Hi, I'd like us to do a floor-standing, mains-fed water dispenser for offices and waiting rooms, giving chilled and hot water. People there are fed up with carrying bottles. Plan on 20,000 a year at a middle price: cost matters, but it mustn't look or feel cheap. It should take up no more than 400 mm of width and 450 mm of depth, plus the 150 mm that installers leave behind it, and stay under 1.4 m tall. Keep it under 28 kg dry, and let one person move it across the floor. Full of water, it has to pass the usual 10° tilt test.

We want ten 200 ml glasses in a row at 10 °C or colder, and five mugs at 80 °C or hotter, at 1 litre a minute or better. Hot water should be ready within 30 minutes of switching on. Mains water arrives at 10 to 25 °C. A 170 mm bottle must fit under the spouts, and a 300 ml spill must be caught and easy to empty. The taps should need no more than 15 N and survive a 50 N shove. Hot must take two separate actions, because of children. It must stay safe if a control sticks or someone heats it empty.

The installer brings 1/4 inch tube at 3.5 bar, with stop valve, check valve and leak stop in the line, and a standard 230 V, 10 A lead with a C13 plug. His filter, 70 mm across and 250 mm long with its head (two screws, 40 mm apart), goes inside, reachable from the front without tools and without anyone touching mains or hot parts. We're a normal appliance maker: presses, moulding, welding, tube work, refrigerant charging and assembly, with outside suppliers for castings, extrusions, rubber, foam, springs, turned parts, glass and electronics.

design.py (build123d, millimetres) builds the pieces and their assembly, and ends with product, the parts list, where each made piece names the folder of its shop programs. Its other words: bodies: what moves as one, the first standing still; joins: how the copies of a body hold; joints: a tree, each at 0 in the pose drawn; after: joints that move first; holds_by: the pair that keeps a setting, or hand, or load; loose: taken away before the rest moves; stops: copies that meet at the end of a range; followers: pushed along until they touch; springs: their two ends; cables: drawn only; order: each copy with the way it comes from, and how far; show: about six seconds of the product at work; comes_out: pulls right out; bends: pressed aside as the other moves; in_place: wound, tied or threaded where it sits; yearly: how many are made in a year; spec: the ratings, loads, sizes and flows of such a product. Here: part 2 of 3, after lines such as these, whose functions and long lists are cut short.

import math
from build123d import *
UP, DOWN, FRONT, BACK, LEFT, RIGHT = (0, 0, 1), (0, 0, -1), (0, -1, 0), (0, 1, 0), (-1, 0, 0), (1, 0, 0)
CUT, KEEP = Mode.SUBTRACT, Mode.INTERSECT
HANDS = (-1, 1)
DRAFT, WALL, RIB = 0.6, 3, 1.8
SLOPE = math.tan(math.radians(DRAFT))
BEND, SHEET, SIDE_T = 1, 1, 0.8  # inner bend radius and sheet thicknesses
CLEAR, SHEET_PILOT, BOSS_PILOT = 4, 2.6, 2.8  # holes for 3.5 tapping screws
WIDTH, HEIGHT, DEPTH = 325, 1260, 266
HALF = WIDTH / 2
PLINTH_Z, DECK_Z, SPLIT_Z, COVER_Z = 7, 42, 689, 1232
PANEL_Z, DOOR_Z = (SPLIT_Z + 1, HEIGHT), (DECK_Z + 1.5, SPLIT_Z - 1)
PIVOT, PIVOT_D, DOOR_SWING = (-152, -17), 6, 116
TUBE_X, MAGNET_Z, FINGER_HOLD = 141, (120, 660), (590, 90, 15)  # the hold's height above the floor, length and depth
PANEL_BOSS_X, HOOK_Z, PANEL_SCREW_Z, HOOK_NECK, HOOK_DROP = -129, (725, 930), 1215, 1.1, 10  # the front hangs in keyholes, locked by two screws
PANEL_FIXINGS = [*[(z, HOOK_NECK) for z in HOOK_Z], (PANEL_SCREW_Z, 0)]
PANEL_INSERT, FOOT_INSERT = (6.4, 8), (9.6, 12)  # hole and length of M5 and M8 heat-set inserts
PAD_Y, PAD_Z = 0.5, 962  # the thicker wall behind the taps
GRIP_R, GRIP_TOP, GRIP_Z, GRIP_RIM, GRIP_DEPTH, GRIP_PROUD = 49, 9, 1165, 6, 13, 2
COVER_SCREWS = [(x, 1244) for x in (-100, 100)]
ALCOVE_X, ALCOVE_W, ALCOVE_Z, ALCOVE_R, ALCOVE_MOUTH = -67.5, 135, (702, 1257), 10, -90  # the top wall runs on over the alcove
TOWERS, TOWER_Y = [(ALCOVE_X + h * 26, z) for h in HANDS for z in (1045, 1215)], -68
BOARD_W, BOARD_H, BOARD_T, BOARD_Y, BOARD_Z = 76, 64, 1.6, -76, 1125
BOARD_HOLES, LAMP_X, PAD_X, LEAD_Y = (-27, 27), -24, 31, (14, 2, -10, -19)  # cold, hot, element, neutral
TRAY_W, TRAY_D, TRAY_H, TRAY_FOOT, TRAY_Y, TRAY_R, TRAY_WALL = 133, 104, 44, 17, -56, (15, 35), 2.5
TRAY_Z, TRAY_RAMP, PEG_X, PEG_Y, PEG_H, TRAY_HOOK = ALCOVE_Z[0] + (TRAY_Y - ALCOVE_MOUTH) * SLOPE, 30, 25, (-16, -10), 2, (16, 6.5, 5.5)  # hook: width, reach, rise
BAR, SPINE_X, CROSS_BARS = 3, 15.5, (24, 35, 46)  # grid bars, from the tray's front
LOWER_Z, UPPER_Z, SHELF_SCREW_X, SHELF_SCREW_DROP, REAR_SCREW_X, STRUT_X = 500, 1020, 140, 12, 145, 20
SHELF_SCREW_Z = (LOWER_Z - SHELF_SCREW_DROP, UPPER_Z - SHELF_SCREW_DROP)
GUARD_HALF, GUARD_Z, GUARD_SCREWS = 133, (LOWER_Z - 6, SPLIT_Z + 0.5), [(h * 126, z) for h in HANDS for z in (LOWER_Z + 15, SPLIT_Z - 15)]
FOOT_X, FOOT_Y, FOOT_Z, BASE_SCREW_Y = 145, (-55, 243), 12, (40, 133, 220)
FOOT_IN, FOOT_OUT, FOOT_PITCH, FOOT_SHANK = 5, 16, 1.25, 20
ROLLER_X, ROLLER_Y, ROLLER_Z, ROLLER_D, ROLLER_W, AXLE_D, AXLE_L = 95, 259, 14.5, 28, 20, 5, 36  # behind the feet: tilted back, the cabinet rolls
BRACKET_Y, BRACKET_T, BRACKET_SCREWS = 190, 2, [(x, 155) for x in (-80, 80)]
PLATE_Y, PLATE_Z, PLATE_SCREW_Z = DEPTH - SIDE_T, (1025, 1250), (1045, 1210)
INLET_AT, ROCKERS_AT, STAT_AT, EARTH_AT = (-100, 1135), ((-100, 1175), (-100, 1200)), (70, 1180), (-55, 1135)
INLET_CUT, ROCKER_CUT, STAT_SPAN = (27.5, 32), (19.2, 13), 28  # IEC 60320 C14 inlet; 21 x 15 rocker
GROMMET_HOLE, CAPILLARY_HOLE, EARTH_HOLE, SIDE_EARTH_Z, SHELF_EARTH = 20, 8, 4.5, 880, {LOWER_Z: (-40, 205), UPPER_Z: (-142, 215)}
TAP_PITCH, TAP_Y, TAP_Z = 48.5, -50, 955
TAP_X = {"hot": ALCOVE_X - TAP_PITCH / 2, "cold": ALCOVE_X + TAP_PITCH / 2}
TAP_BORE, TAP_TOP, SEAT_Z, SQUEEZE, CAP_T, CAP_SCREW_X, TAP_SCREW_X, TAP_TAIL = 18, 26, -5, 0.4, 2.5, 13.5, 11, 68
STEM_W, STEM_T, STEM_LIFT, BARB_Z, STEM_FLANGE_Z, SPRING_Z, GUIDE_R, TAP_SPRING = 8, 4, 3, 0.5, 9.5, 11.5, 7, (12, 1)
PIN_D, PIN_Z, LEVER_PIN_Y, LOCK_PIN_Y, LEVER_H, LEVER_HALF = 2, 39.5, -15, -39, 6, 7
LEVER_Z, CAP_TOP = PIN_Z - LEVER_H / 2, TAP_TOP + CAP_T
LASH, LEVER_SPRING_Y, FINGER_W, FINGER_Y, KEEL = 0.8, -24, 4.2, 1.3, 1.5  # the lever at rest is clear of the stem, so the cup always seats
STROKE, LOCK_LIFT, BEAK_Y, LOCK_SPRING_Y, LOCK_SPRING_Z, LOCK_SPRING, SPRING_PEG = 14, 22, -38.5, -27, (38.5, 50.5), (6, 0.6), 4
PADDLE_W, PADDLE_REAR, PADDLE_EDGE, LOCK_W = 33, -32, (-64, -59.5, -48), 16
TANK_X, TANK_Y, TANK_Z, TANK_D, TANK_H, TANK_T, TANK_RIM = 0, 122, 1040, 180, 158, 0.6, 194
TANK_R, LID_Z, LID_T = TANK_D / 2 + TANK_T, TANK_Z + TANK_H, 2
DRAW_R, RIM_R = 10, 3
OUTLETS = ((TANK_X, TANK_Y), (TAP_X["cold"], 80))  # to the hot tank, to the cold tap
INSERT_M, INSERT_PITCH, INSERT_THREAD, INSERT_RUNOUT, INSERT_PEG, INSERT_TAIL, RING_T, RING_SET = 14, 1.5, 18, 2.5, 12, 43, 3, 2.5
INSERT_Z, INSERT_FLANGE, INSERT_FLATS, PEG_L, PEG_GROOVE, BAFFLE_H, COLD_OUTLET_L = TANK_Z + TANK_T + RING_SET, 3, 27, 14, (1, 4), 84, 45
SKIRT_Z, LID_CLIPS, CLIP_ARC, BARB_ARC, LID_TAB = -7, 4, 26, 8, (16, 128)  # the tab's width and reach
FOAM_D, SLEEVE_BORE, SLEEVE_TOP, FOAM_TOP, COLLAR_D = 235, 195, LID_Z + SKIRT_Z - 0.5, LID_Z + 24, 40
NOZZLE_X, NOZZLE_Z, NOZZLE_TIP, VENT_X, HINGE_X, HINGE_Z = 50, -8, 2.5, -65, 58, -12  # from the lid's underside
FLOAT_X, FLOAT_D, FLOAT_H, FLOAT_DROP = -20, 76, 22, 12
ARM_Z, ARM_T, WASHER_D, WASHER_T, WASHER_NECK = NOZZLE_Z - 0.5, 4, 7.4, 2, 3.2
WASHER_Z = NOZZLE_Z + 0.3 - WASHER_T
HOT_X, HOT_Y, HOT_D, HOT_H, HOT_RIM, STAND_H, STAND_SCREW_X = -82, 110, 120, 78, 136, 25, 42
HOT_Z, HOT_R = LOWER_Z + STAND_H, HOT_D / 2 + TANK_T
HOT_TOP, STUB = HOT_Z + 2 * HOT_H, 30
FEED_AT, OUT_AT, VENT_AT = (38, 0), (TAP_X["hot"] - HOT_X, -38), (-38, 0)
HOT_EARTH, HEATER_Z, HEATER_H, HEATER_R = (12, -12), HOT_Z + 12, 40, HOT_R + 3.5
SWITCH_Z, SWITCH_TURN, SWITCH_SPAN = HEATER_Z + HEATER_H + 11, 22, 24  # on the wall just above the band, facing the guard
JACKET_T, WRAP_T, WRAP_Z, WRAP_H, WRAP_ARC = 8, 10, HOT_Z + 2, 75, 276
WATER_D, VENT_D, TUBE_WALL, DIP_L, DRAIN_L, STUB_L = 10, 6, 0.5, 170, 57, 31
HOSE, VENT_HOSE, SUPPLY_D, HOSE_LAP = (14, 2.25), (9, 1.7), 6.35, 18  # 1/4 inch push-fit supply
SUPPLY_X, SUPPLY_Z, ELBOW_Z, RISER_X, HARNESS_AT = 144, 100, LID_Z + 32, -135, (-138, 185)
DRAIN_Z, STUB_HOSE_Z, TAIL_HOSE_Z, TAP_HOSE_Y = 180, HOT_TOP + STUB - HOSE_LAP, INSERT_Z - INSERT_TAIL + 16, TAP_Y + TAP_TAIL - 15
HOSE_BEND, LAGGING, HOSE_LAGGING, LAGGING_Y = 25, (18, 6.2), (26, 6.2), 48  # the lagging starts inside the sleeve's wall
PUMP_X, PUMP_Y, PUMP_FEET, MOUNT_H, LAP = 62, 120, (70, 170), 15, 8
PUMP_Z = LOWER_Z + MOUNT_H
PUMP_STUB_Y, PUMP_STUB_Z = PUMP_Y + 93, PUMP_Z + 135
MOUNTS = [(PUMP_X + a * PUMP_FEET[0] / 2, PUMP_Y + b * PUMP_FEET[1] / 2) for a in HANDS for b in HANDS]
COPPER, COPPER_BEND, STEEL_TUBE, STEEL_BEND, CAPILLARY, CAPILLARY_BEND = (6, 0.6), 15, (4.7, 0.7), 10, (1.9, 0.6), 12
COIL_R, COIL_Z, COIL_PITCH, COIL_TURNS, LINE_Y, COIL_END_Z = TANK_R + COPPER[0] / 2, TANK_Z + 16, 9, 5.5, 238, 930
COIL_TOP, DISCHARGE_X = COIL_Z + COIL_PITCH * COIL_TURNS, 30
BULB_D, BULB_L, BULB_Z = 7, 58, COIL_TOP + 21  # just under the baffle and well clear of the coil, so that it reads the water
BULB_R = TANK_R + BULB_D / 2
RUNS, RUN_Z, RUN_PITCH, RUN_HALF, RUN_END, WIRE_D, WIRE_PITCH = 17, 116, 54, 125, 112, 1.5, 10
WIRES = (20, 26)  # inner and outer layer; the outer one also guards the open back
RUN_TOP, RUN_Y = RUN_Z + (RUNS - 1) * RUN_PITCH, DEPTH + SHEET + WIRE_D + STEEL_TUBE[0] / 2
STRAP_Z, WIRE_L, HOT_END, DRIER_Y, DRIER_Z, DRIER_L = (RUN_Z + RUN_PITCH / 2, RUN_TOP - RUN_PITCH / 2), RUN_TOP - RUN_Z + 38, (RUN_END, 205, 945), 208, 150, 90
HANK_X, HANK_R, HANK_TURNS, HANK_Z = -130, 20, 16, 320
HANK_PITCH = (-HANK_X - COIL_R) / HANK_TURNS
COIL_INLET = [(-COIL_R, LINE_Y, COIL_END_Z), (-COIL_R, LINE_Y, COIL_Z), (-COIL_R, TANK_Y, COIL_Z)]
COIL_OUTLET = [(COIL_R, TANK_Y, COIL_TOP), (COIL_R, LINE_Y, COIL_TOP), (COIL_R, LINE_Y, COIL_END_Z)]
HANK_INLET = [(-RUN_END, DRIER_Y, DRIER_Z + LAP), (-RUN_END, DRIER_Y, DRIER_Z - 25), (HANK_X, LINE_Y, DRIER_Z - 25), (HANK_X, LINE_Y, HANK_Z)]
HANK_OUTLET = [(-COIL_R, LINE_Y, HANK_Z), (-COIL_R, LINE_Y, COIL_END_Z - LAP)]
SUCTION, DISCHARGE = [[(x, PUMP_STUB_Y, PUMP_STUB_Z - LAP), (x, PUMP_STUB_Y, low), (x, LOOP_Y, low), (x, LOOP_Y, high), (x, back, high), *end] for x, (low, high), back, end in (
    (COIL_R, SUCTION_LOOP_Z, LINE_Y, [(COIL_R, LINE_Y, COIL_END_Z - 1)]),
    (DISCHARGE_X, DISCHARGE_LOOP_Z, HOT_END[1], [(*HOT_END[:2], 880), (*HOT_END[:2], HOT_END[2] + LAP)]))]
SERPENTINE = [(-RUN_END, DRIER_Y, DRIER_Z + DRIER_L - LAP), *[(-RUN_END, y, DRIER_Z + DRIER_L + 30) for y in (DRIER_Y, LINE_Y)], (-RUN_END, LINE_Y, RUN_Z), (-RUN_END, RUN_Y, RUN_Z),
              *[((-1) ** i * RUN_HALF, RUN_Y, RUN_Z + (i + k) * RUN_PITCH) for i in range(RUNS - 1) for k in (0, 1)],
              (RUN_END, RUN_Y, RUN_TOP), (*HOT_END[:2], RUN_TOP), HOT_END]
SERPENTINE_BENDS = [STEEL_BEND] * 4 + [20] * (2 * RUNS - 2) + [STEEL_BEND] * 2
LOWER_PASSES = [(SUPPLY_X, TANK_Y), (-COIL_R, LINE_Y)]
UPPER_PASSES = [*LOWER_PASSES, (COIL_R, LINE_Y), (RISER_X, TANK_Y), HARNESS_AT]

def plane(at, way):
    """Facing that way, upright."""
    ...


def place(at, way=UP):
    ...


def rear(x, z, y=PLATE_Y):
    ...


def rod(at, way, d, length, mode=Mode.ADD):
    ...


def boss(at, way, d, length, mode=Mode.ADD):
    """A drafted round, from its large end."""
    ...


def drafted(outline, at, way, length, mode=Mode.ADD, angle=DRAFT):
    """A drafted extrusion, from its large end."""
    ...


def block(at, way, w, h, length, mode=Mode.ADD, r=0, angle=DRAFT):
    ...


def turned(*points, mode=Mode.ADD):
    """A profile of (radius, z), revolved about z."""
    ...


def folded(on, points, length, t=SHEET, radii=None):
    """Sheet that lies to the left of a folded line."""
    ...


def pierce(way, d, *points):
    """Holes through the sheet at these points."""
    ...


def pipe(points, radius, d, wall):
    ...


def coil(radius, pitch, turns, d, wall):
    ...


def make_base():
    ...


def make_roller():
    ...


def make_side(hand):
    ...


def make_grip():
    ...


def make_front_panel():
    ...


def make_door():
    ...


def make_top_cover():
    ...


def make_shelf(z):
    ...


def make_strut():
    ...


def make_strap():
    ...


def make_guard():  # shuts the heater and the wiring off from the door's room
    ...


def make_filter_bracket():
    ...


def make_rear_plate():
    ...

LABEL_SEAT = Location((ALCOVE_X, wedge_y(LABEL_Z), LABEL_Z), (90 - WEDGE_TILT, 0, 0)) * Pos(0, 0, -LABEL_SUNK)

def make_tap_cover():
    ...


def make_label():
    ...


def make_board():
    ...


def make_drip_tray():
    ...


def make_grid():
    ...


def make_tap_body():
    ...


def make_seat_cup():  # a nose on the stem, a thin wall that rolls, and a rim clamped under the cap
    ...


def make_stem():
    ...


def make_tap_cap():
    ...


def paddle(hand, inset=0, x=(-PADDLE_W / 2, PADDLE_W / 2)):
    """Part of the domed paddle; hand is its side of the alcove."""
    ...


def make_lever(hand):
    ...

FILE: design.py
def make_lock():
    heel, seat, spring = CAP_TOP + 0.4 - PIN_Z, LOCK_SPRING_Z[1] - PIN_Z, LOCK_PIN_Y - LOCK_SPRING_Y
    with BuildSketch() as profile:  # about its pin, forward and up: leaf, leg with its heel, rest stop and sprung tail
        Polygon((26, 8), (-0.8, 8), (-2.2, seat + 2.6), (spring - 4.4, seat + 2.6), (spring - 4.4, seat - 0.6), (spring - 3.2, seat - 0.6), (spring - 3.2, seat), (-5, seat),
                (-4.5, 5.1), (-2.7, 5.1), (-2.7, 0.5), (-4.3, -1.2), (-4.3, -2.8), (-1.5, -2.8), (0.4, -4), (0.4, heel + 3.2), (-1.7, heel + 1.5), (-1.7, heel),
                (3, heel), (3.2, -0.5), (14, -3), (26, -3), align=None)
    with BuildPart() as above:
        with Locations((0, LOCK_PIN_Y - 0.4, LEVER_Z + 0.5)):
            Box(40, 40, 30, rotation=(0, 0, -DRAFT), align=(Align.CENTER, Align.MAX, Align.CENTER))
        with BuildPart(mode=CUT):
            add(paddle(-1))
            block((0, LOCK_PIN_Y, LEVER_Z + 0.5), DOWN, 60, 20, 20)
    with BuildPart() as lock:
        drafted(profile.sketch, (LOCK_W / 2, LOCK_PIN_Y, PIN_Z), LEFT, LOCK_W)
        add(above.part, mode=CUT)
        rod((-15, LOCK_PIN_Y, PIN_Z), RIGHT, PIN_D + 0.2, 30, CUT)
    return lock.part


def make_tube(d, wall, length):  # cut tubes, and springs at their fitted length
    return pipe([(0, 0, 0), (0, 0, length)], 0, d, wall)


# Cold tank

def drawn_cup(d, height, rim):
    with BuildPart() as cup:
        with BuildSketch(Plane.XZ):
            with BuildLine():
                r = d / 2 + TANK_T
                FilletPolyline((0, 0), (r, 0), (r, height - TANK_T), (rim / 2, height - TANK_T), radius=[DRAW_R + TANK_T, RIM_R])
                offset(amount=TANK_T, side=Side.LEFT)
            make_face()
        revolve(axis=Axis.Z)
    return cup.part


COLD_HOLES = [(x - TANK_X, y - TANK_Y, d) for (x, y), d in zip(OUTLETS, (INSERT_M + 0.4, WATER_D + 0.1))]
TOP_HOLES = [(-x, y, d + 0.1) for (x, y), d in ((FEED_AT, WATER_D), (OUT_AT, WATER_D), (VENT_AT, VENT_D))]
BOTTOM_HOLES = [(0, 0, WATER_D + 0.1)]
COLD_CUP, HOT_CUP = (TANK_D, TANK_H, TANK_RIM), (HOT_D, HOT_H, HOT_RIM)


def make_tank(sizes, holes):
    with BuildPart() as tank:
        add(drawn_cup(*sizes))
        for x, y, d in holes:
            pierce(UP, d, (x, y, 0))
    return tank.part


def beaded(r, z):
    """The insert's peg, with the groove that a bead in the baffle clicks into."""
    low, high = PEG_GROOVE
    return [(r, z), (r - low * SLOPE, z + low), (r - 0.25, z + (low + high) / 2), (r - high * SLOPE, z + high)]


def make_tank_insert():
    r, end, peg, top = INSERT_M / 2, -INSERT_TAIL, INSERT_PEG / 2 + 0.05, INSERT_FLANGE + PEG_L
    with BuildPart() as insert:
        with BuildSketch():
            RegularPolygon(INSERT_FLATS / 2, 6, major_radius=False)
            Circle(r - 2, mode=CUT)
        extrude(amount=INSERT_FLANGE)
        turned((3.9, top), (3.5, 0), (3.9, end), (4.8, end), (5, end + 4), (5.3, -INSERT_THREAD - 1), (r, -INSERT_THREAD), (r, 0), *beaded(peg, INSERT_FLANGE), (peg - 0.06 - PEG_L * SLOPE, top))
    return insert.part


def make_ring():
    return make_tube(26, 13 - INSERT_M / 2, RING_T)


def make_baffle():
    r, top = INSERT_PEG / 2, BAFFLE_H + 2
    with BuildPart() as baffle:
        turned(*reversed(beaded(r, 0)), (r + 1.7, 0), (r + 1.7 + BAFFLE_H * SLOPE, BAFFLE_H), (TANK_D / 2 - 4, BAFFLE_H), (TANK_D / 2 - 4, top), (r - top * SLOPE, top))
        for w, h in ((1.6, 20), (20, 1.6)):  # slits let the bead spring
            block((0, 0, 0), UP, w, h, PEG_L - 3, CUT)
        for hand in HANDS:  # fins to pull it by
            block((0, hand * 16, top), UP, 1.8, 18, 18)
    return baffle.part


def round_the_lid(arc, *points, mode=Mode.ADD):
    """A profile of (radius, z), swept through an arc at each of the lid's clips."""
    with BuildPart() as sector:
        with BuildSketch(Plane.XZ):
            Polygon(*points, align=None)
        revolve(axis=Axis.Z, revolution_arc=arc)
    with PolarLocations(0, LID_CLIPS, (360 / LID_CLIPS - arc) / 2):
        add(sector.part, mode=mode)


def make_tank_lid():
    r, (tab_w, tab_reach) = TANK_RIM / 2 + 0.2, LID_TAB
    heel_x, turn = HINGE_X + 12, math.radians(FLOAT_DROP)
    stop_z = HINGE_Z + (heel_x - HINGE_X) * math.sin(turn) + (ARM_Z - HINGE_Z) * math.cos(turn)
    with BuildPart() as lid:
        turned((0, 0), (r, 0), (r + 0.1, SKIRT_Z), (r + 2, SKIRT_Z), (r + 1.8, LID_T), (0, LID_T))
        round_the_lid(CLIP_ARC, (r - 1.8, -0.1), (r - 0.02, -0.1), (r, LID_T), (r - 1.9, LID_T), mode=CUT)  # slots free the skirt to spring
        round_the_lid(BARB_ARC, (r, -0.3), (r - 0.7, -1.3), (r - 0.7, -1.8), (r + 0.5, SKIRT_Z + 1), (r + 0.5, -0.3))
        block(((r + 1 + tab_reach) / 2, 0, SKIRT_Z), UP, tab_reach - r - 1, tab_w, 2.4)
        rod((NOZZLE_X, 0, LID_T), UP, SUPPLY_D + 0.05, 20)  # stem for a 1/4 inch push-fit elbow
        boss((VENT_X, 0, LID_T), UP, VENT_D + 0.3, HOSE_LAP)
        with Locations((NOZZLE_X, 0, NOZZLE_Z / 2)):
            Cone(NOZZLE_TIP / 2, 3.6, -NOZZLE_Z)
        for hand in HANDS:
            block((HINGE_X, hand * 6.6, 0), DOWN, 8, 2.4, 4 - HINGE_Z)
        block((heel_x - 1, 0, 0), DOWN, 5, 2, -stop_z)  # the float's heel stops here
        boss((NOZZLE_X, 0, LID_T + 20), DOWN, 3.8, LID_T + 22, CUT)
        rod((NOZZLE_X, 0, 0), DOWN, 1.5, 10, CUT)
        boss((VENT_X, 0, LID_T + HOSE_LAP), DOWN, 4, LID_T + HOSE_LAP, CUT)
        rod((VENT_X - 16, 0, 0), UP, 2, LID_T, CUT)  # air hole
        rod((HINGE_X, -10, HINGE_Z), BACK, PIN_D - 0.05, 20, CUT)
    return lid.part


def make_float():
    start, end = FLOAT_X + FLOAT_D / 2 - 1.2, HINGE_X + 12
    with BuildPart() as body:
        boss((FLOAT_X, 0, ARM_Z), DOWN, FLOAT_D, FLOAT_H)
        block(((start + end) / 2, 0, ARM_Z), DOWN, end - start, 10.2, ARM_T)
        block((HINGE_X, 0, ARM_Z), DOWN, 5.6, 10.2, ARM_Z - HINGE_Z + 2.8)
        boss((FLOAT_X, 0, ARM_Z), DOWN, FLOAT_D - 3, FLOAT_H - 1.5, CUT)
        rod((NOZZLE_X, 0, WASHER_Z), UP, WASHER_D + 0.1, WASHER_T, CUT)
        rod((NOZZLE_X, 0, WASHER_Z), DOWN, WASHER_NECK, ARM_T, CUT)
        rod((HINGE_X, -10, HINGE_Z), BACK, PIN_D + 0.2, 20, CUT)
    return body.part


def make_float_cap():
    r = FLOAT_D / 2
    with BuildPart() as cap:
        turned((0, 0), (r - 3, 0), (r - 2.9, -2.5), (r - 1.6, -2.5), (r - 1.5, 0), (r, 0), (r, 1.5), (0, 1.5))
    return cap.part


def make_washer():  # its tail is pulled through the float's arm
    neck, grip = WASHER_NECK / 2, ARM_Z - ARM_T - WASHER_Z
    with BuildPart() as washer:
        turned((0, WASHER_T), (WASHER_D / 2, WASHER_T), (WASHER_D / 2, 0), (neck, 0), (neck, grip), (neck + 0.6, grip), (neck + 0.6, grip - 0.4), (1.1, grip - 3), (0, grip - 3))
    return washer.part


TAILS, TAIL_SLOT = ((-COIL_R, COIL_Z - TANK_Z), (COIL_R, COIL_TOP - TANK_Z)), 14  # the slots squeeze the lagging


def make_tank_seat():
    thick, r = TANK_Z - UPPER_Z, TANK_R - 0.6
    with BuildPart() as seat:
        block((0, 0, -thick), UP, FOAM_D, FOAM_D, thick, r=60, angle=1)
        turned((r - 5, 0), (SLEEVE_BORE / 2 + 0.7, 0), (SLEEVE_BORE / 2 + 0.5, 11), (r, 11), (r - 0.2, 7))
        for (x, y, _), hole in zip(COLD_HOLES, (29, WATER_D + 4)):
            boss((x, y, -thick), DOWN, COLLAR_D + 1, 6)
            boss((x, y, 0), DOWN, hole, thick + 6, CUT)
        for x, z in TAILS:  # tongues that shut the sleeve's slots under the lagging
            block((x, LAGGING_Y + 16, 0), UP, TAIL_SLOT + 0.4, 32, z - LAGGING[0] / 2)
    return seat.part


def sleeve_slots(mode):
    """For the coil's lagged tails; the thermostat's capillary lies on the upper one."""
    for (x, z), spare in zip(TAILS, (0, 3)):
        block((x, FOAM_D / 4 + 15, 0), UP, TAIL_SLOT, FOAM_D / 2, z + LAGGING[0] / 2 + spare, mode)


def make_sleeve():
    height = SLEEVE_TOP - TANK_Z
    with BuildPart() as sleeve:
        boss((0, 0, 0), UP, FOAM_D, height)
        boss((0, 0, height), DOWN, SLEEVE_BORE + 2 * height * SLOPE, height, CUT)
        sleeve_slots(CUT)
    return sleeve.part


def foam_top_slots(mode):
    """Open to the rim, so that it lifts off past the elbow, the supply tube and the vent hose."""
    for x in (NOZZLE_X - 13 + FOAM_D / 4, VENT_X + 13 - FOAM_D / 4):
        block((x, 0, SLEEVE_TOP - LID_Z), UP, FOAM_D / 2, 22, FOAM_TOP - SLEEVE_TOP, mode, 6)


def make_foam_top():
    with BuildPart() as top:
        boss((0, 0, SLEEVE_TOP - LID_Z), UP, FOAM_D - 3, FOAM_TOP - SLEEVE_TOP)
        boss((0, 0, SLEEVE_TOP - LID_Z), UP, TANK_RIM + 3.2, LID_Z + LID_T - SLEEVE_TOP, CUT)
        foam_top_slots(CUT)
    return top.part


def make_evaporator():
    with BuildPart() as evaporator:
        add(pipe(COIL_INLET, COPPER_BEND, *COPPER))
        with Locations(Location((TANK_X, TANK_Y, COIL_Z), (0, 0, 180))):
            add(coil(COIL_R, COIL_PITCH, COIL_TURNS, *COPPER))
        add(pipe(COIL_OUTLET, COPPER_BEND, *COPPER))
    return evaporator.part

def make_capillary():
    with BuildPart() as capillary:
        add(pipe(HANK_INLET, CAPILLARY_BEND, *CAPILLARY))
        with Locations(plane((HANK_X, LINE_Y - HANK_R, HANK_Z), RIGHT)):
            add(coil(HANK_R, HANK_PITCH, HANK_TURNS, *CAPILLARY))
        add(pipe(HANK_OUTLET, 0, *CAPILLARY))
    return capillary.part


def make_discharge_line():
    return pipe(DISCHARGE, COPPER_BEND, *COPPER)


def make_suction_line():
    return pipe(SUCTION, COPPER_BEND, *COPPER)


def make_condenser_tube():
    return pipe(SERPENTINE, SERPENTINE_BENDS, *STEEL_TUBE)


def make_wire():
    with BuildPart() as wire:
        rod((0, 0, 0), UP, WIRE_D, WIRE_L)
    return wire.part


# Hot tank

def make_stand():
    leg, foot = STAND_SCREW_X - 10, STAND_SCREW_X + 8
    with BuildPart() as stand:
        folded(Plane.XZ.offset(-20), [(-foot, 0), (-leg, 0), (-leg, STAND_H - SHEET), (leg, STAND_H - SHEET), (leg, 0), (foot, 0)], 40, radii=[BEND + SHEET, BEND, BEND, BEND + SHEET])
        pierce(UP, SHEET_PILOT, *[(hand * STAND_SCREW_X, 0, 0) for hand in HANDS])
        pierce(UP, 20, (0, 0, STAND_H))
    return stand.part


def make_jacket():
    height = HOT_H - TANK_T - RIM_R
    with BuildPart() as jacket:
        boss((0, 0, 0), UP, HOT_D + 28, height + JACKET_T)
        boss((0, 0, 0), UP, 2 * HOT_R + 0.5, height, CUT)
        for (x, y), d in ((FEED_AT, WATER_D), (OUT_AT, WATER_D), (VENT_AT, VENT_D)):
            boss((x, y, height), UP, d + 4, JACKET_T, CUT)
        block((HOT_EARTH[0], HOT_EARTH[1] + 22, height), UP, 16, 60, JACKET_T, CUT, 6)  # for the earth wire
    return jacket.part


BUNG_L, BUNG_BORE, BUNG_RING = 18, 5.6, 13


def make_bung():  # a barb behind the hose clip, and a ring to pull it by
    with BuildPart() as bung:
        turned((0, BUNG_L), (0, -2.6), (9, -2.4), (9, -0.2), (4.9, 0), (4.9, 11.8), (5.6, 12.2), (5.6, 12.8), (4, BUNG_L))
        with BuildSketch(Plane.XZ):
            with Locations((0, -1 - BUNG_RING)):
                Circle(BUNG_RING)
                Circle(BUNG_RING - 3.5, mode=CUT)
        extrude(amount=1.5, both=True)
        boss((0, 0, BUNG_L), DOWN, BUNG_BORE, BUNG_L - 1, CUT)
    return bung.part


# Bought parts

def make_screw(d, length, head, high, point=0.8):
    with BuildPart() as screw:
        turned((0, -length), (d / 2 - d * point / 2, -length), (d / 2, -length + d * point), (d / 2, 0), (head / 2, 0), (head / 2, high * 0.55), (head / 3, high), (0, high))
        with Locations((0, 0, high)):
            for turn in (0, 90):
                Box(d, d / 4, high, rotation=(0, 0, turn), mode=CUT)
    return screw.part


def make_nut(d, flats, high):
    with BuildPart() as nut:
        with BuildSketch():
            RegularPolygon(flats / 2, 6, major_radius=False)
            Circle(d / 2, mode=CUT)
        extrude(amount=high)
    return nut.part


def make_lock_nut():
    with BuildPart() as nut:
        add(make_nut(6, 10, 5.2))
        turned((3, 5.2), (4.7, 5.2), (4, 7), (3, 7))
    return nut.part


def make_weld_stud(d, length):
    return make_round((0, 0), (d / 2 + 0.75, 0), (d / 2 + 0.75, 0.8), (d / 2, 0.8), (d / 2, length), (0, length))


def make_round(*profile):
    with BuildPart() as part:
        turned(*profile)
    return part.part


def make_pin(d, length):
    return make_round((0, 0), (d / 2, 0), (d / 2, length), (0, length))


def make_foot():
    with BuildPart() as foot:
        turned((0, -FOOT_Z), (12.5, -FOOT_Z), (12.5, 3 - FOOT_Z), (4, 3 - FOOT_Z), (4, FOOT_SHANK), (0, FOOT_SHANK))
        with BuildSketch():
            RegularPolygon(7, 6, major_radius=False)
        extrude(amount=3 - FOOT_Z)
    return foot.part


def make_band(d, width=2.5, t=1, head=(5, 3.6, 4.7)):  # cable ties and hose clips
    with BuildPart() as band:
        rod((0, 0, -width / 2), UP, d + 2 * t, width)
        with Locations((0, d / 2 + head[1] / 2 + 0.2, 0)):
            Box(*head)
        rod((0, 0, -width), UP, d, 2 * width, CUT)
    return band.part


def make_insert(thread, hole, length):  # its knurl melts into the boss, and is left undrawn
    return make_round((thread / 2, 0), (thread / 2, -length), (hole / 2, -length), (hole / 2, 0))


def make_compressor():
    with BuildPart() as compressor:
        with BuildSketch(Plane.XY.offset(2)):
            SlotOverall(160, 124, rotation=90)
        extrude(amount=152)
        fillet(compressor.edges().group_by(Axis.Z)[-1], 45)
        fillet(compressor.edges().group_by(Axis.Z)[0], 25)
        with BuildSketch(Plane.XY.offset(82)):
            SlotOverall(165, 129, rotation=90)
        extrude(amount=6)
        with BuildSketch():
            RectangleRounded(PUMP_FEET[0] + 28, PUMP_FEET[1] + 28, 12)
            with GridLocations(*PUMP_FEET, 2, 2):
                Circle(3.3, mode=CUT)
        extrude(amount=2.5)
        block((0, -75, 52), FRONT, 44, 50, 32, r=5)  # start relay and overload protector
        with Locations(*[(x, -98, 79) for x in (-12, 0, 12)]):
            Box(0.8, 6.3, 8)
        for x in (DISCHARGE_X - PUMP_X, COIL_R - PUMP_X):
            y, top = PUMP_STUB_Y - PUMP_Y, PUMP_STUB_Z - PUMP_Z
            add(pipe([(x, 60, top - 38), (x, y, top - 38), (x, y, top)], 12, 8, 1.6))
            rod((x, y, top), DOWN, COPPER[0] + 0.1, LAP, CUT)
        rod((30, -55, 115), FRONT, COPPER[0], 50)  # charging tube, pinched and brazed shut
    return compressor.part


def make_bulb():
    with BuildPart() as bulb:
        with BuildSketch(Plane.XZ):
            with Locations((BULB_R, 0)):
                Circle(BULB_D / 2)
        revolve(axis=Axis((0, 0, 0), DOWN), revolution_arc=math.degrees(BULB_L / BULB_R))
    return bulb.part


def make_heater():
    with BuildPart() as heater:
        rod((0, 0, 0), UP, 2 * HEATER_R, HEATER_H)
        with Locations(Rot(0, 0, 30) * Pos(0, -HOT_R - 6, HEATER_H / 2)):
            Box(10, 10, HEATER_H)  # the clamp
        with Locations((0, -HOT_R - 6, HEATER_H / 2)):
            Box(30, 12, 16)
            with GridLocations(16, 0, 2, 1):
                with Locations((0, -2, 11)):
                    Box(0.8, 6.3, 8)
        rod((0, 0, 0), UP, 2 * HOT_R, HEATER_H, CUT)
    return heater.part


def make_wrap():  # a length of tape round the band, open at its terminals, its clamp and the switches
    with BuildPart() as wrap:
        with BuildSketch(Plane.XZ.rotated((0, 0, 90 - WRAP_ARC / 2))):
            with Locations((HEATER_R, 0)):
                Rectangle(WRAP_T, WRAP_H, align=(Align.MIN, Align.MIN))
        revolve(axis=Axis.Z, revolution_arc=WRAP_ARC)
    return wrap.part


EARS = [Pos(0, 0, -HOT_R) * Rot(0, h * math.degrees(SWITCH_SPAN / 2 / HOT_R), 0) * Pos(0, 0, HOT_R) * Rot(0, 0, 90 - h * 90) for h in HANDS]


def make_thermal_switch():  # its forked ears follow the tank's wall, and its flat face is bedded on it in heat-transfer paste
    with BuildPart() as switch:
        turned((0, 0), (8.5, 0), (8.5, 1.5), (7.5, 1.5), (7.5, 11), (0, 11))
        with Locations(*EARS):
            block((-1, 0, 0.8), UP, 10, 8, 0.6, angle=0)
            block((2.3, 0, 0), UP, 8, 3.4, 2, CUT, 1.6, 0)
        with Locations((-6, 0, 15), (6, 0, 15)):
            Box(0.8, 6.3, 10)
    return switch.part


def make_power_inlet():
    with BuildPart() as inlet:
        block((0, 0, 0), UP, 31, 36, 3, r=2, angle=0)
        block((0, 0, 0), DOWN, INLET_CUT[0] - 0.4, INLET_CUT[1] - 0.4, 24, r=2.3, angle=0)
        with BuildSketch(Plane.XY.offset(3)):
            Polygon((-12.3, -3.3), (12.3, -3.3), (12.3, 8.3), (7.3, 13.3), (-7.3, 13.3), (-12.3, 8.3), align=None)
        extrude(amount=-16.5, mode=CUT)
        with Locations((0, -10.2, 3)):
            Box(24, 8, 1, mode=CUT)  # fuse drawer
        with Locations((-7, 3, -6), (7, 3, -6), (0, 7, -6)):
            Box(2, 4, 15.5)
            with Locations((0, 0, -22)):
                Box(0.8, 6.3, 8)
        panel_snaps(INLET_CUT[0])
    return inlet.part


def panel_snaps(cut):
    with BuildSketch(Plane.XZ) as snaps:
        Polygon((cut / 2 - 0.5, -SHEET - 0.1), (cut / 2 + 0.6, -SHEET - 0.1), (cut / 2 - 0.5, -8), align=None)
        mirror(about=Plane.YZ)
    extrude(snaps.sketch, amount=3, both=True)


def make_rocker_housing():
    with BuildPart() as housing:
        block((0, 0, 0), UP, 21, 15, 2, r=1, angle=0)
        block((0, 0, 0), DOWN, ROCKER_CUT[0] - 0.3, ROCKER_CUT[1] - 0.3, 12.5, angle=0)
        panel_snaps(ROCKER_CUT[0])
        block((0, 0, 2), DOWN, 16.9, 11.3, 6.6, CUT, angle=0)
        rod((0, -6.1, 1), BACK, 1.3, 12.2, CUT)
        with Locations((0, 0, -16), (7, 0, -16)):
            Box(0.8, 4.8, 8)
    return housing.part


def make_rocker():
    with BuildPart() as rocker:
        with BuildSketch(Plane.XZ):
            Polygon((0, 1.3), (-7.6, 2.7), (-8, -2), (8, -2), (7.6, 2.7), align=None)
        extrude(amount=5.5, both=True)
        rod((0, -6.05, 0), BACK, 1.2, 12.1)
    return rocker.part


def make_thermostat():
    with BuildPart() as thermostat:
        block((0, 0, 0), DOWN, 40, 30, 28, r=3, angle=0)
        with Locations((-10, -19, -20), (10, -19, -20)):
            Box(6.3, 8, 0.8)
        rod((0, 0, 0), DOWN, 6.1, 4, CUT)
        rod((0, 0, -2), DOWN, 8.1, 2, CUT)
        for hand in HANDS:
            rod((hand * STAT_SPAN / 2, 0, 0), DOWN, 4, 6.5, CUT)
    return thermostat.part


def make_adjuster():
    with BuildPart() as adjuster:
        rod((0, 0, -4), UP, 6, 10)
        rod((0, 0, -4), UP, 8, 1.9)
        with Locations((0, 0, 6)):
            Box(1, 6, 3, mode=CUT)
    return adjuster.part


def make_elbow():
    with BuildPart() as elbow:
        block((0, 0, -8), UP, 16, 16, 16, r=3, angle=0)
        for way in (DOWN, RIGHT):
            rod((0, 0, 0), way, 15, 26)
        for way in (DOWN, RIGHT):
            rod(Vector(way) * -2, way, 4, 14, CUT)
            rod(Vector(way) * 10, way, SUPPLY_D, 16, CUT)
    return elbow.part


def make_bulkhead():
    with BuildPart() as bulkhead:
        turned((2, -4), (2, -8), (SUPPLY_D / 2, -8), (SUPPLY_D / 2, -23), (8, -23), (8, 0), (10.5, 0), (10.5, 4), (7.5, 4), (7.5, 9), (SUPPLY_D / 2, 9), (SUPPLY_D / 2, -4))
    return bulkhead.part


def make_ring_terminal():
    with BuildPart() as terminal:
        rod((0, 0, 0), UP, 8, 0.8)
        block((0, 6, 0), UP, 4, 8, 0.8, angle=0)
        rod((0, 8, 2), BACK, 4, 10)
        rod((0, 0, 0), UP, 4.3, 1, CUT)
    return terminal.part


def make_toothed_washer():
    with BuildPart() as washer:
        with BuildSketch():
            Circle(4)
            Circle(4.3 / 2, mode=CUT)
            with PolarLocations(4, 11):
                Rectangle(2, 0.5, mode=CUT)
        extrude(amount=0.5)
    return washer.part


def tap(name):
    return Pos(TAP_X[name], TAP_Y, TAP_Z)


def on_hot_tank(x, y, z):
    return HOT_X + x, HOT_Y + y, z


# The tap hoses have slack enough to hold the front panel 120 off the cabinet
COLD_HOSE = [(*OUTLETS[1], TANK_Z + TANK_T - COLD_OUTLET_L + HOSE_LAP), (*OUTLETS[1], TAP_Z - 65), (20, 60, TAP_Z - 65), (20, 48, TAP_Z), (TAP_X["cold"], 48, TAP_Z), (TAP_X["cold"], TAP_HOSE_Y, TAP_Z)]
HOT_HOSE = [on_hot_tank(*OUT_AT, STUB_HOSE_Z), on_hot_tank(*OUT_AT, 790), (TAP_X["hot"], 135, 860), (TAP_X["hot"], 135, TAP_Z), (TAP_X["hot"], TAP_HOSE_Y, TAP_Z)]
FEED_HOSE = [(*OUTLETS[0], TAIL_HOSE_Z), (*OUTLETS[0], 860), on_hot_tank(*FEED_AT, 780), on_hot_tank(*FEED_AT, STUB_HOSE_Z)]
COLD_LAGGING = [Vector(COLD_HOSE[0]) - (0, 0, 11), *COLD_HOSE[1:-1], Vector(COLD_HOSE[-1]) + (0, 11, 0)]
INLET_LAGGING = [(-COIL_R, LINE_Y, COIL_END_Z - 40), COIL_INLET[1], (-COIL_R, TANK_Y + LAGGING_Y, COIL_Z)]
SUCTION_LAGGING = [(*SUCTION[0][:2], PUMP_STUB_Z + 1), *SUCTION[1:-1], COIL_OUTLET[1], (COIL_R, TANK_Y + LAGGING_Y, COIL_TOP)]
DRAIN_HOSE = [on_hot_tank(0, 0, LOWER_Z + 5), on_hot_tank(0, 0, DRAIN_Z)]  # up through the shelf, so that no hot steel is bare below it
DRAIN_CLIPS = [on_hot_tank(0, 0, HOT_Z + 1 - DRAIN_L + HOSE_LAP), DRAIN_HOSE[1]]
VENT_PATH = [on_hot_tank(*VENT_AT, STUB_HOSE_Z), on_hot_tank(*VENT_AT, 910), (RISER_X, TANK_Y, 970), (RISER_X, TANK_Y, LID_Z + 44), (VENT_X, TANK_Y, LID_Z + 44), (VENT_X, TANK_Y, LID_Z + 4)]
SUPPLY_PATH = [(SUPPLY_X, DEPTH - 8, SUPPLY_Z), (SUPPLY_X, TANK_Y, SUPPLY_Z), (SUPPLY_X, TANK_Y, ELBOW_Z), (NOZZLE_X + 10, TANK_Y, ELBOW_Z)]
LID, HOT, TRAY = Pos(TANK_X, TANK_Y, LID_Z), Pos(HOT_X, HOT_Y, 0), Location((ALCOVE_X, TRAY_Y, TRAY_Z), (DRAFT, 0, 0))
FLOAT = LID * Location((HINGE_X, 0, HINGE_Z), (0, -FLOAT_DROP, 0)) * Pos(-HINGE_X, 0, -HINGE_Z)
# Earth points: rear plate, hot tank, both shelves and both sides, where the washers bite through the paint
EARTH_SEATS = [place((EARTH_AT[0], PLATE_Y - SHEET, EARTH_AT[1]), FRONT), place(on_hot_tank(*HOT_EARTH, HOT_TOP + 0.8)), *[place((*p, z)) for z, p in SHELF_EARTH.items()],
               *[place((hand * REAR_SCREW_X, PLATE_Y, SIDE_EARTH_Z), FRONT) for hand in HANDS]]
SWITCH_SEATS = [HOT * Rot(0, 0, h * SWITCH_TURN) * place((0, -HOT_R, SWITCH_Z), FRONT) for h in HANDS]  # cut-out, thermostat
STUDS = [seat * ear for seat in SWITCH_SEATS for ear in EARS]


def ties(*paths):
    """A place on each end of these hoses."""
    ends = [(Vector(p[a]), (Vector(p[b]) - Vector(p[a])).normalized()) for p in paths for a, b in ((0, 1), (-1, -2))]
    return [place(at + way * 7, tuple(way)) for at, way in ends]


if __name__ == "__main__":
    short, long, small = make_screw(3.5, 9.5, 6.6, 2.9), make_screw(3.5, 13, 6.6, 2.9), make_screw(2.9, 9.5, 5.5, 2.4)
    m4, m5, m3_nut = make_screw(4, 6, 8, 3.1, 0.12), make_screw(5, 8, 9.5, 3.7, 0.12), make_nut(3, 5.5, 2.4)
    foot, foot_insert, panel_insert, washer = make_foot(), make_insert(8, *FOOT_INSERT), make_insert(5, *PANEL_INSERT), make_tube(9, 2.35, 0.8)
    roller, axle, grip, magnet, pin = make_roller(), make_pin(AXLE_D, AXLE_L), make_grip(), make_pin(10, 3), make_pin(PIN_D, 20)
    body, cup, stem, cap, spring = make_tap_body(), make_seat_cup(), make_stem(), make_tap_cap(), make_tube(*TAP_SPRING, TAP_TOP - SPRING_Z)
    grommet = make_round((7.5, 2), (7.5, -3), (9.8, -3), (11.2, -1.5), (11.2, -1), (10, -1), (10, 0), (12, 0), (12, 2))
    mount = make_round((0, -18), (3, -18), (3, 0), (10, 0), (10, MOUNT_H), (3, MOUNT_H), (3, MOUNT_H + 18), (0, MOUNT_H + 18))
    stud, switch = make_weld_stud(3, 6), make_thermal_switch()
    drier = make_round((2.4, 0), (3.2, 0), (3.2, 10), (9.5, 20), (9.5, 70), (2, 80), (2, DRIER_L), (1, DRIER_L), (1, 79), (8.7, 69.5), (8.7, 20.5), (2.4, 10.5))
    reducer = make_round((1, -16), (1.9, -16), (1.9, -6), (3.8, -2), (3.8, LAP), (3.05, LAP), (3.05, -1.6), (1, -5.6))
    coupling = make_round((3.05, LAP), (3.8, LAP), (3.8, -1 - LAP), (3.05, -1 - LAP), (3.05, -0.9), (2.6, -0.5), (3.05, -0.1))
    wire, strap, housing, rocker, tie, vent_tie = make_wire(), make_strap(), make_rocker_housing(), make_rocker(), make_band(HOSE[0] - 0.4), make_band(VENT_HOSE[0] - 0.4)
    clip = make_band(HOSE[0] - 0.6, 9, 0.7, (7, 7, 9))
    board_screw, tap_screw, earth_screw = make_screw(2.9, 8, 5.5, 2.4), make_screw(2.9, 13, 5.5, 2.4), make_screw(4, 10, 8, 3.1, 0.12)

    terminal, lock_washer, m4_nut, lock_nut = make_ring_terminal(), make_toothed_washer(), make_nut(4, 7, 3.2), make_lock_nut()
    assembly = Compound(children=[
        Location() * make_base(),  # Base-1

        *[place((h * FOOT_X, y, FOOT_Z + FOOT_IN), DOWN) * foot_insert for h in HANDS for y in FOOT_Y],  # Foot insert
        *[Pos(h * FOOT_X, y, FOOT_Z) * foot for h in HANDS for y in FOOT_Y],  # Foot
        *[place((h * ROLLER_X, ROLLER_Y, ROLLER_Z), RIGHT) * roller for h in HANDS],  # Roller
        *[place((h * ROLLER_X - AXLE_L / 2, ROLLER_Y, ROLLER_Z), RIGHT) * axle for h in HANDS],  # Axle
        Pos(*PIVOT, DOOR_Z[0] - 14) * make_pin(PIVOT_D, 24),  # Door pin-1
        Location() * make_filter_bracket(),  # Filter bracket-1
        *[Pos(x, y, DECK_Z + BRACKET_T) * long for x, y in BRACKET_SCREWS],  # Bracket screw
        Location() * make_side(-1),  # Left side-1
        Location() * make_side(1),  # Right side-1
        *[Pos(h * FOOT_X, y, DECK_Z + SIDE_T) * long for h in HANDS for y in BASE_SCREW_Y],  # Base screw
        *[place((h * HALF, DEPTH / 2, GRIP_Z), (h, 0, 0)) * grip for h in HANDS],  # Grip
        Location() * make_shelf(LOWER_Z),  # Lower shelf-1
        Location() * make_shelf(UPPER_Z),  # Upper shelf-1
        *[place((h * SHELF_SCREW_X, 0, z), FRONT) * short for z in SHELF_SCREW_Z for h in HANDS],  # Front shelf screw
        *[rear(h * SHELF_SCREW_X, z, DEPTH) * short for z in SHELF_SCREW_Z for h in HANDS],  # Rear shelf screw
        *[Pos(*p, z) * grommet for z, passes in ((LOWER_Z, LOWER_PASSES[:1]), (UPPER_Z, UPPER_PASSES)) for p in passes],  # Grommet
        Pos(*LOWER_PASSES[1], LOWER_Z) * make_round((2.5, 1.5), (2.5, -2.5), (3.9, -2.5), (4.8, -1.5), (4.8, -1), (4, -1), (4, 0), (5.5, 0), (5.5, 1.5)),  # Capillary grommet-1
        place((STRUT_X, SIDE_T, sum(SHELF_SCREW_Z) / 2), FRONT) * Rot(0, 0, 90) * make_strut(),  # Strut-1
        *[place((STRUT_X, 0, z), FRONT) * short for z in SHELF_SCREW_Z],  # Strut screw
        Location() * make_guard(),  # Guard-1
        *[place((x, -SIDE_T, z), FRONT) * short for x, z in GUARD_SCREWS],  # Guard screw
        *[Pos(*p, LOWER_Z) * mount for p in MOUNTS],  # Mount
        *[place((*p, z), way) * lock_nut for z, way in ((LOWER_Z - SHEET, DOWN), (PUMP_Z + 2.5, UP)) for p in MOUNTS],  # Mount nut
        Pos(PUMP_X, PUMP_Y, PUMP_Z) * make_compressor(),  # Compressor-1
        Location() * make_discharge_line(),  # Discharge line-1
        Location() * make_condenser_tube(),  # Condenser tube-1
        *[Pos((i - (n - 1) / 2) * WIRE_PITCH, RUN_Y + h * (STEEL_TUBE[0] + WIRE_D) / 2, RUN_Z - 10) * wire for h, n in zip(HANDS, WIRES) for i in range(n)],  # Condenser wire
        *[rear(0, z, DEPTH) * strap for z in STRAP_Z],  # Condenser strap
        *[rear(h * REAR_SCREW_X, z, DEPTH + SHEET) * short for h in HANDS for z in STRAP_Z],  # Strap screw
        place((-RUN_END, DRIER_Y, DRIER_Z + DRIER_L), DOWN) * drier,  # Drier-1
        Location() * make_capillary(),  # Capillary-1
        Pos(COIL_INLET[0]) * reducer,  # Reducer-1
        Location() * make_evaporator(),  # Evaporator-1
        Pos(COIL_OUTLET[-1]) * coupling,  # Coupling-1
        Location() * make_suction_line(),  # Suction line-1
        Location() * pipe(SUCTION_LAGGING, COPPER_BEND, *LAGGING),  # Suction lagging-1
        Location() * pipe(INLET_LAGGING, COPPER_BEND, *LAGGING),  # Inlet lagging-1
        HOT * Pos(0, 0, LOWER_Z) * make_stand(),  # Stand-1
        *[place(on_hot_tank(h * STAND_SCREW_X, 0, LOWER_Z - SHEET), DOWN) * short for h in HANDS],  # Stand screw
        HOT * Pos(0, 0, HOT_Z) * make_tank(HOT_CUP, BOTTOM_HOLES),  # Hot tank bottom-1
        HOT * place((0, 0, HOT_TOP), DOWN) * make_tank(HOT_CUP, TOP_HOLES),  # Hot tank top-1
        HOT * Pos(*FEED_AT, HOT_TOP + STUB - DIP_L) * make_tube(WATER_D, TUBE_WALL, DIP_L),  # Dip tube-1
        HOT * Pos(*OUT_AT, HOT_TOP + STUB - STUB_L) * make_tube(WATER_D, TUBE_WALL, STUB_L),  # Outlet tube-1
        HOT * Pos(*VENT_AT, HOT_TOP + STUB - STUB_L) * make_tube(VENT_D, TUBE_WALL, STUB_L),  # Vent tube-1
        HOT * Pos(0, 0, HOT_Z + 1 - DRAIN_L) * make_tube(WATER_D, TUBE_WALL, DRAIN_L),  # Drain tube-1
        *[at * stud for at in STUDS],  # Weld stud
        SWITCH_SEATS[0] * switch,  # Cut-out-1
        SWITCH_SEATS[1] * switch,  # Hot thermostat-1
        *[at * Pos(0, 0, 1.4) * m3_nut for at in STUDS],  # Stud nut
        HOT * Pos(0, 0, HEATER_Z) * make_heater(),  # Heater-1
        HOT * Pos(0, 0, WRAP_Z) * make_wrap(),  # Wrap-1
        HOT * Pos(0, 0, HEATER_Z + 4) * make_band(2 * (HEATER_R + WRAP_T) - 1, 4.6, 0.3, (8, 3.5, 6)),  # Wrap tie-1
        HOT * Pos(0, 0, HOT_Z + HOT_H + TANK_T + RIM_R) * make_jacket(),  # Jacket-1
        Pos(TANK_X, TANK_Y, TANK_Z) * make_tank_seat(),  # Tank seat-1
        Pos(TANK_X, TANK_Y, TANK_Z) * make_tank(COLD_CUP, COLD_HOLES),  # Cold tank-1
        Pos(*OUTLETS[1], TANK_Z + TANK_T - COLD_OUTLET_L) * make_tube(WATER_D, TUBE_WALL, COLD_OUTLET_L),  # Cold outlet-1
        Pos(*OUTLETS[0], INSERT_Z) * make_tank_insert(),  # Tank insert-1
        Pos(*OUTLETS[0], INSERT_Z - (RING_T + RING_SET) / 2) * make_ring(),  # Sealing ring-1
        place((*OUTLETS[0], TANK_Z), DOWN) * make_nut(INSERT_M, 21, 12.8),  # Insert nut-1
        Pos(*OUTLETS[0], INSERT_Z + INSERT_FLANGE) * make_baffle(),  # Baffle-1
        Pos(TANK_X, TANK_Y, BULB_Z) * make_bulb(),  # Bulb-1
        Pos(TANK_X, TANK_Y, TANK_Z) * make_sleeve(),  # Sleeve-1
        LID * make_tank_lid(),  # Tank lid-1
        FLOAT * make_float(),  # Float-1
        FLOAT * Pos(FLOAT_X, 0, ARM_Z) * make_float_cap(),  # Float cap-1
        FLOAT * Pos(NOZZLE_X, 0, WASHER_Z) * make_washer(),  # Float washer-1
        LID * place((HINGE_X, -8, HINGE_Z), BACK) * make_pin(PIN_D, 16),  # Float pin-1
        LID * make_foam_top(),  # Foam top-1
        Pos(NOZZLE_X, TANK_Y, ELBOW_Z) * make_elbow(),  # Elbow-1
        rear(SUPPLY_X, SUPPLY_Z, DEPTH) * make_bulkhead(),  # Bulkhead-1
        place((SUPPLY_X, DEPTH - SIDE_T, SUPPLY_Z), FRONT) * make_nut(16, 19, 6),  # Bulkhead nut-1
        Location() * pipe(SUPPLY_PATH, 35, SUPPLY_D, 1),  # Supply tube-1
        Location() * pipe(COLD_HOSE, HOSE_BEND, *HOSE),  # Cold hose-1
        Location() * pipe(COLD_LAGGING, HOSE_BEND, *HOSE_LAGGING),  # Cold lagging-1
        Location() * pipe(HOT_HOSE, HOSE_BEND, *HOSE),  # Hot hose-1
        Location() * pipe(FEED_HOSE, HOSE_BEND, *HOSE),  # Feed hose-1
        Location() * pipe(DRAIN_HOSE, 0, *HOSE),  # Drain hose-1
        Location() * pipe(VENT_PATH, 20, *VENT_HOSE),  # Vent hose-1
        Pos(DRAIN_HOSE[-1]) * make_bung(),  # Bung-1
        *[at * tie for at in ties(COLD_HOSE, HOT_HOSE, FEED_HOSE)],  # Hose tie
        *[at * clip for at in ties(DRAIN_CLIPS)],  # Hose clip
        *[at * vent_tie for at in ties(VENT_PATH)],  # Vent tie
        Location() * make_door(),  # Door-1
        *[place((TUBE_X, 0, z), FRONT) * magnet for z in MAGNET_Z],  # Magnet
        Location() * make_front_panel(),  # Front panel-1
        *[rear(TUBE_X, z, neck) * panel_insert for z, neck in PANEL_FIXINGS],  # Panel insert
        *[rear(TUBE_X, z, neck or SIDE_T) * m5 for z, neck in PANEL_FIXINGS],  # Panel bolt
        *[rear(PANEL_BOSS_X, z, HOOK_NECK) * washer for z in HOOK_Z],  # Hook washer
        *[rear(PANEL_BOSS_X, z, neck + 0.8) * short for z, neck in PANEL_FIXINGS],  # Panel screw
        *[tap(t) * body for t in TAP_X],  # Tap body
        *[tap(t) * cup for t in TAP_X],  # Seat cup
        *[tap(t) * stem for t in TAP_X],  # Stem
        *[tap(t) * Pos(0, 0, SPRING_Z) * spring for t in TAP_X],  # Tap spring
        *[tap(t) * cap for t in TAP_X],  # Tap cap
        *[tap(t) * Pos(h * CAP_SCREW_X, 0, CAP_TOP) * small for t in TAP_X for h in HANDS],  # Cap screw
        *[rear(x + h * TAP_SCREW_X, TAP_Z, PAD_Y) * tap_screw for x in TAP_X.values() for h in HANDS],  # Tap screw
        tap("hot") * make_lever(-1),  # Hot lever-1
        tap("cold") * make_lever(1),  # Cold lever-1
        *[tap(t) * place((-10, LEVER_PIN_Y, PIN_Z), RIGHT) * pin for t in TAP_X],  # Lever pin
        *[tap(t) * Pos(0, LEVER_SPRING_Y, CAP_TOP) * make_tube(*LOCK_SPRING, LEVER_Z - CAP_TOP) for t in TAP_X],  # Lever spring
        tap("hot") * make_lock(),  # Lock-1
        tap("hot") * place((-10, LOCK_PIN_Y, PIN_Z), RIGHT) * pin,  # Lock pin-1
        tap("hot") * Pos(0, LOCK_SPRING_Y, LOCK_SPRING_Z[0]) * make_tube(*LOCK_SPRING, LOCK_SPRING_Z[1] - LOCK_SPRING_Z[0]),  # Lock spring-1
        Location() * make_tap_cover(),  # Tap cover-1
        *[rear(x, z, TOWER_Y + 2.5) * long for x, z in TOWERS],  # Tower screw
        LABEL_SEAT * make_label(),  # Label-1
        place((ALCOVE_X, BOARD_Y + BOARD_T, BOARD_Z), FRONT) * make_board(),  # Lamp board-1
        *[rear(ALCOVE_X, BOARD_Z + z, BOARD_Y + BOARD_T) * board_screw for z in BOARD_HOLES],  # Board screw
        TRAY * make_drip_tray(),  # Drip tray-1
        TRAY * Pos(0, 0, TRAY_H - BAR) * make_grid(),  # Grid-1
        Location() * make_rear_plate(),  # Rear plate-1
        *[rear(h * REAR_SCREW_X, z, DEPTH) * short for h in HANDS for z in PLATE_SCREW_Z],  # Plate screw

        rear(*INLET_AT) * make_power_inlet(),  # Power inlet-1
        *[rear(*p) * housing for p in ROCKERS_AT],  # Switch
        *[rear(*p) * Pos(0, 0, 1) * Rot(0, -10, 0) * rocker for p in ROCKERS_AT],  # Rocker
        rear(*STAT_AT, PLATE_Y - SHEET) * make_thermostat(),  # Cold thermostat-1
        rear(*STAT_AT, PLATE_Y - SHEET) * make_adjuster(),  # Adjuster-1

        *[rear(STAT_AT[0] + h * STAT_SPAN / 2, STAT_AT[1]) * m4 for h in HANDS],  # Thermostat screw
        EARTH_SEATS[0] * Pos(0, 0, -SHEET) * make_pin(4, 12),  # Earth stud-1
        HOT * Pos(*HOT_EARTH, HOT_TOP) * make_weld_stud(4, 10),  # Tank earth stud-1
        *[seat * place((0, 0, -t), DOWN) * earth_screw for seat, t in zip(EARTH_SEATS[2:], (SHEET, SHEET, SIDE_T, SIDE_T))],  # Earth screw
        *[seat * lock_washer for seat in EARTH_SEATS],  # Lock washer
        *[seat * Pos(0, 0, 0.5) * terminal for seat in EARTH_SEATS],  # Earth terminal
        *[seat * Pos(0, 0, 1.3) * m4_nut for seat in EARTH_SEATS],  # Earth nut
        Location() * make_top_cover(),  # Top cover-1
        *[rear(x, z, DEPTH + 1.9) * short for x, z in COVER_SCREWS],  # Cover screw
    ])


def copies(name, last, first=1):
    return [f"{name}-{i}" for i in range(first, last + 1)]


def made(material, finish, *names, **more):
    return {n: {"folder": n.lower().replace(" ", "_"), "material": material, "finish": finish, **more} for n in names}


def bought(what, *names, **more):
    return {n: {"bought": what, **more} for n in names}


def thread(male, d, pitch, z0, z1, x=0):
    return {"male": male, "d": d, "pitch": pitch, "from": [x, 0, z0], "to": [x, 0, z1]}


def put(way, travel, *names):
    return {"put": list(names), "from": way, "travel": travel}


def led(path, *names):
    return {"put": list(names), "path": path}


def group(name, first, *steps):
    return {"group": name, "steps": [{"put": [first]}, *steps]}


def laid(*names):
    return [{"put": [n], "in_place": "threaded"} for n in names]


def on_tap(name, y, z):
    return [TAP_X[name], TAP_Y + y, TAP_Z + z]


def lead(finish, *points, d=2.4):
    """A wire through (place, direction) pairs."""
    return {"d": d, "finish": finish + " plastic", "through": [["frame", list(p), list(way)] for p, way in points]}


def earthing(i, *way_in):
    way = Plane(EARTH_SEATS[i - 1]).z_dir
    screw = [put(tuple(-way), 12, f"Earth screw-{i - 2}")] if i > 2 else []
    return screw + [led([tuple(way * 14), *way_in], f"{name}-{i}") for name in ("Lock washer", "Earth terminal", "Earth nut")]


def tied(*names):
    return {"put": list(names), "in_place": "tied"}


def on_seats(seats, names):
    return [put(tuple(Plane(seat).z_dir), 12, name) for seat, name in zip(seats, names)]


def tap_steps(name, i, lever):
    return [group(name + " valve", f"Stem-{i}", put(DOWN, 15, f"Seat cup-{i}")),
            group(name + " tap", f"Tap body-{i}", put(UP, 35, f"@{name} valve"), put(UP, 40, f"Tap spring-{i}"), put(UP, 25, f"Tap cap-{i}"),
                  put(UP, 12, *copies("Cap screw", 2 * i, 2 * i - 1)), put(UP, 12, f"Lever spring-{i}"), put(FRONT, 50, lever), put(RIGHT, 25, f"Lever pin-{i}"))]


TRAY_WAY = tuple(Vector(FRONT).rotate(Axis.X, -TRAY_RAMP))
SHELL, BLACK, WHITE, FOAM, STAINLESS = "#2c2c30 plastic", "#18181a plastic", "white plastic", "white foam", "stainless steel"
INLET_L, INLET_N, INLET_E = [(INLET_AT[0] + x, PLATE_Y - 32, INLET_AT[1] + z) for x, z in ((7, 3), (-7, 3), (0, 7))]
(COLD_IN, COLD_OUT), (HOT_IN, HOT_OUT) = [[(x - k, PLATE_Y - 20, z) for k in (0, 7)] for x, z in ROCKERS_AT]
STAT_IN, STAT_OUT = [(STAT_AT[0] + h * 10, PLATE_Y - SHEET - 20, STAT_AT[1] - 23) for h in HANDS]
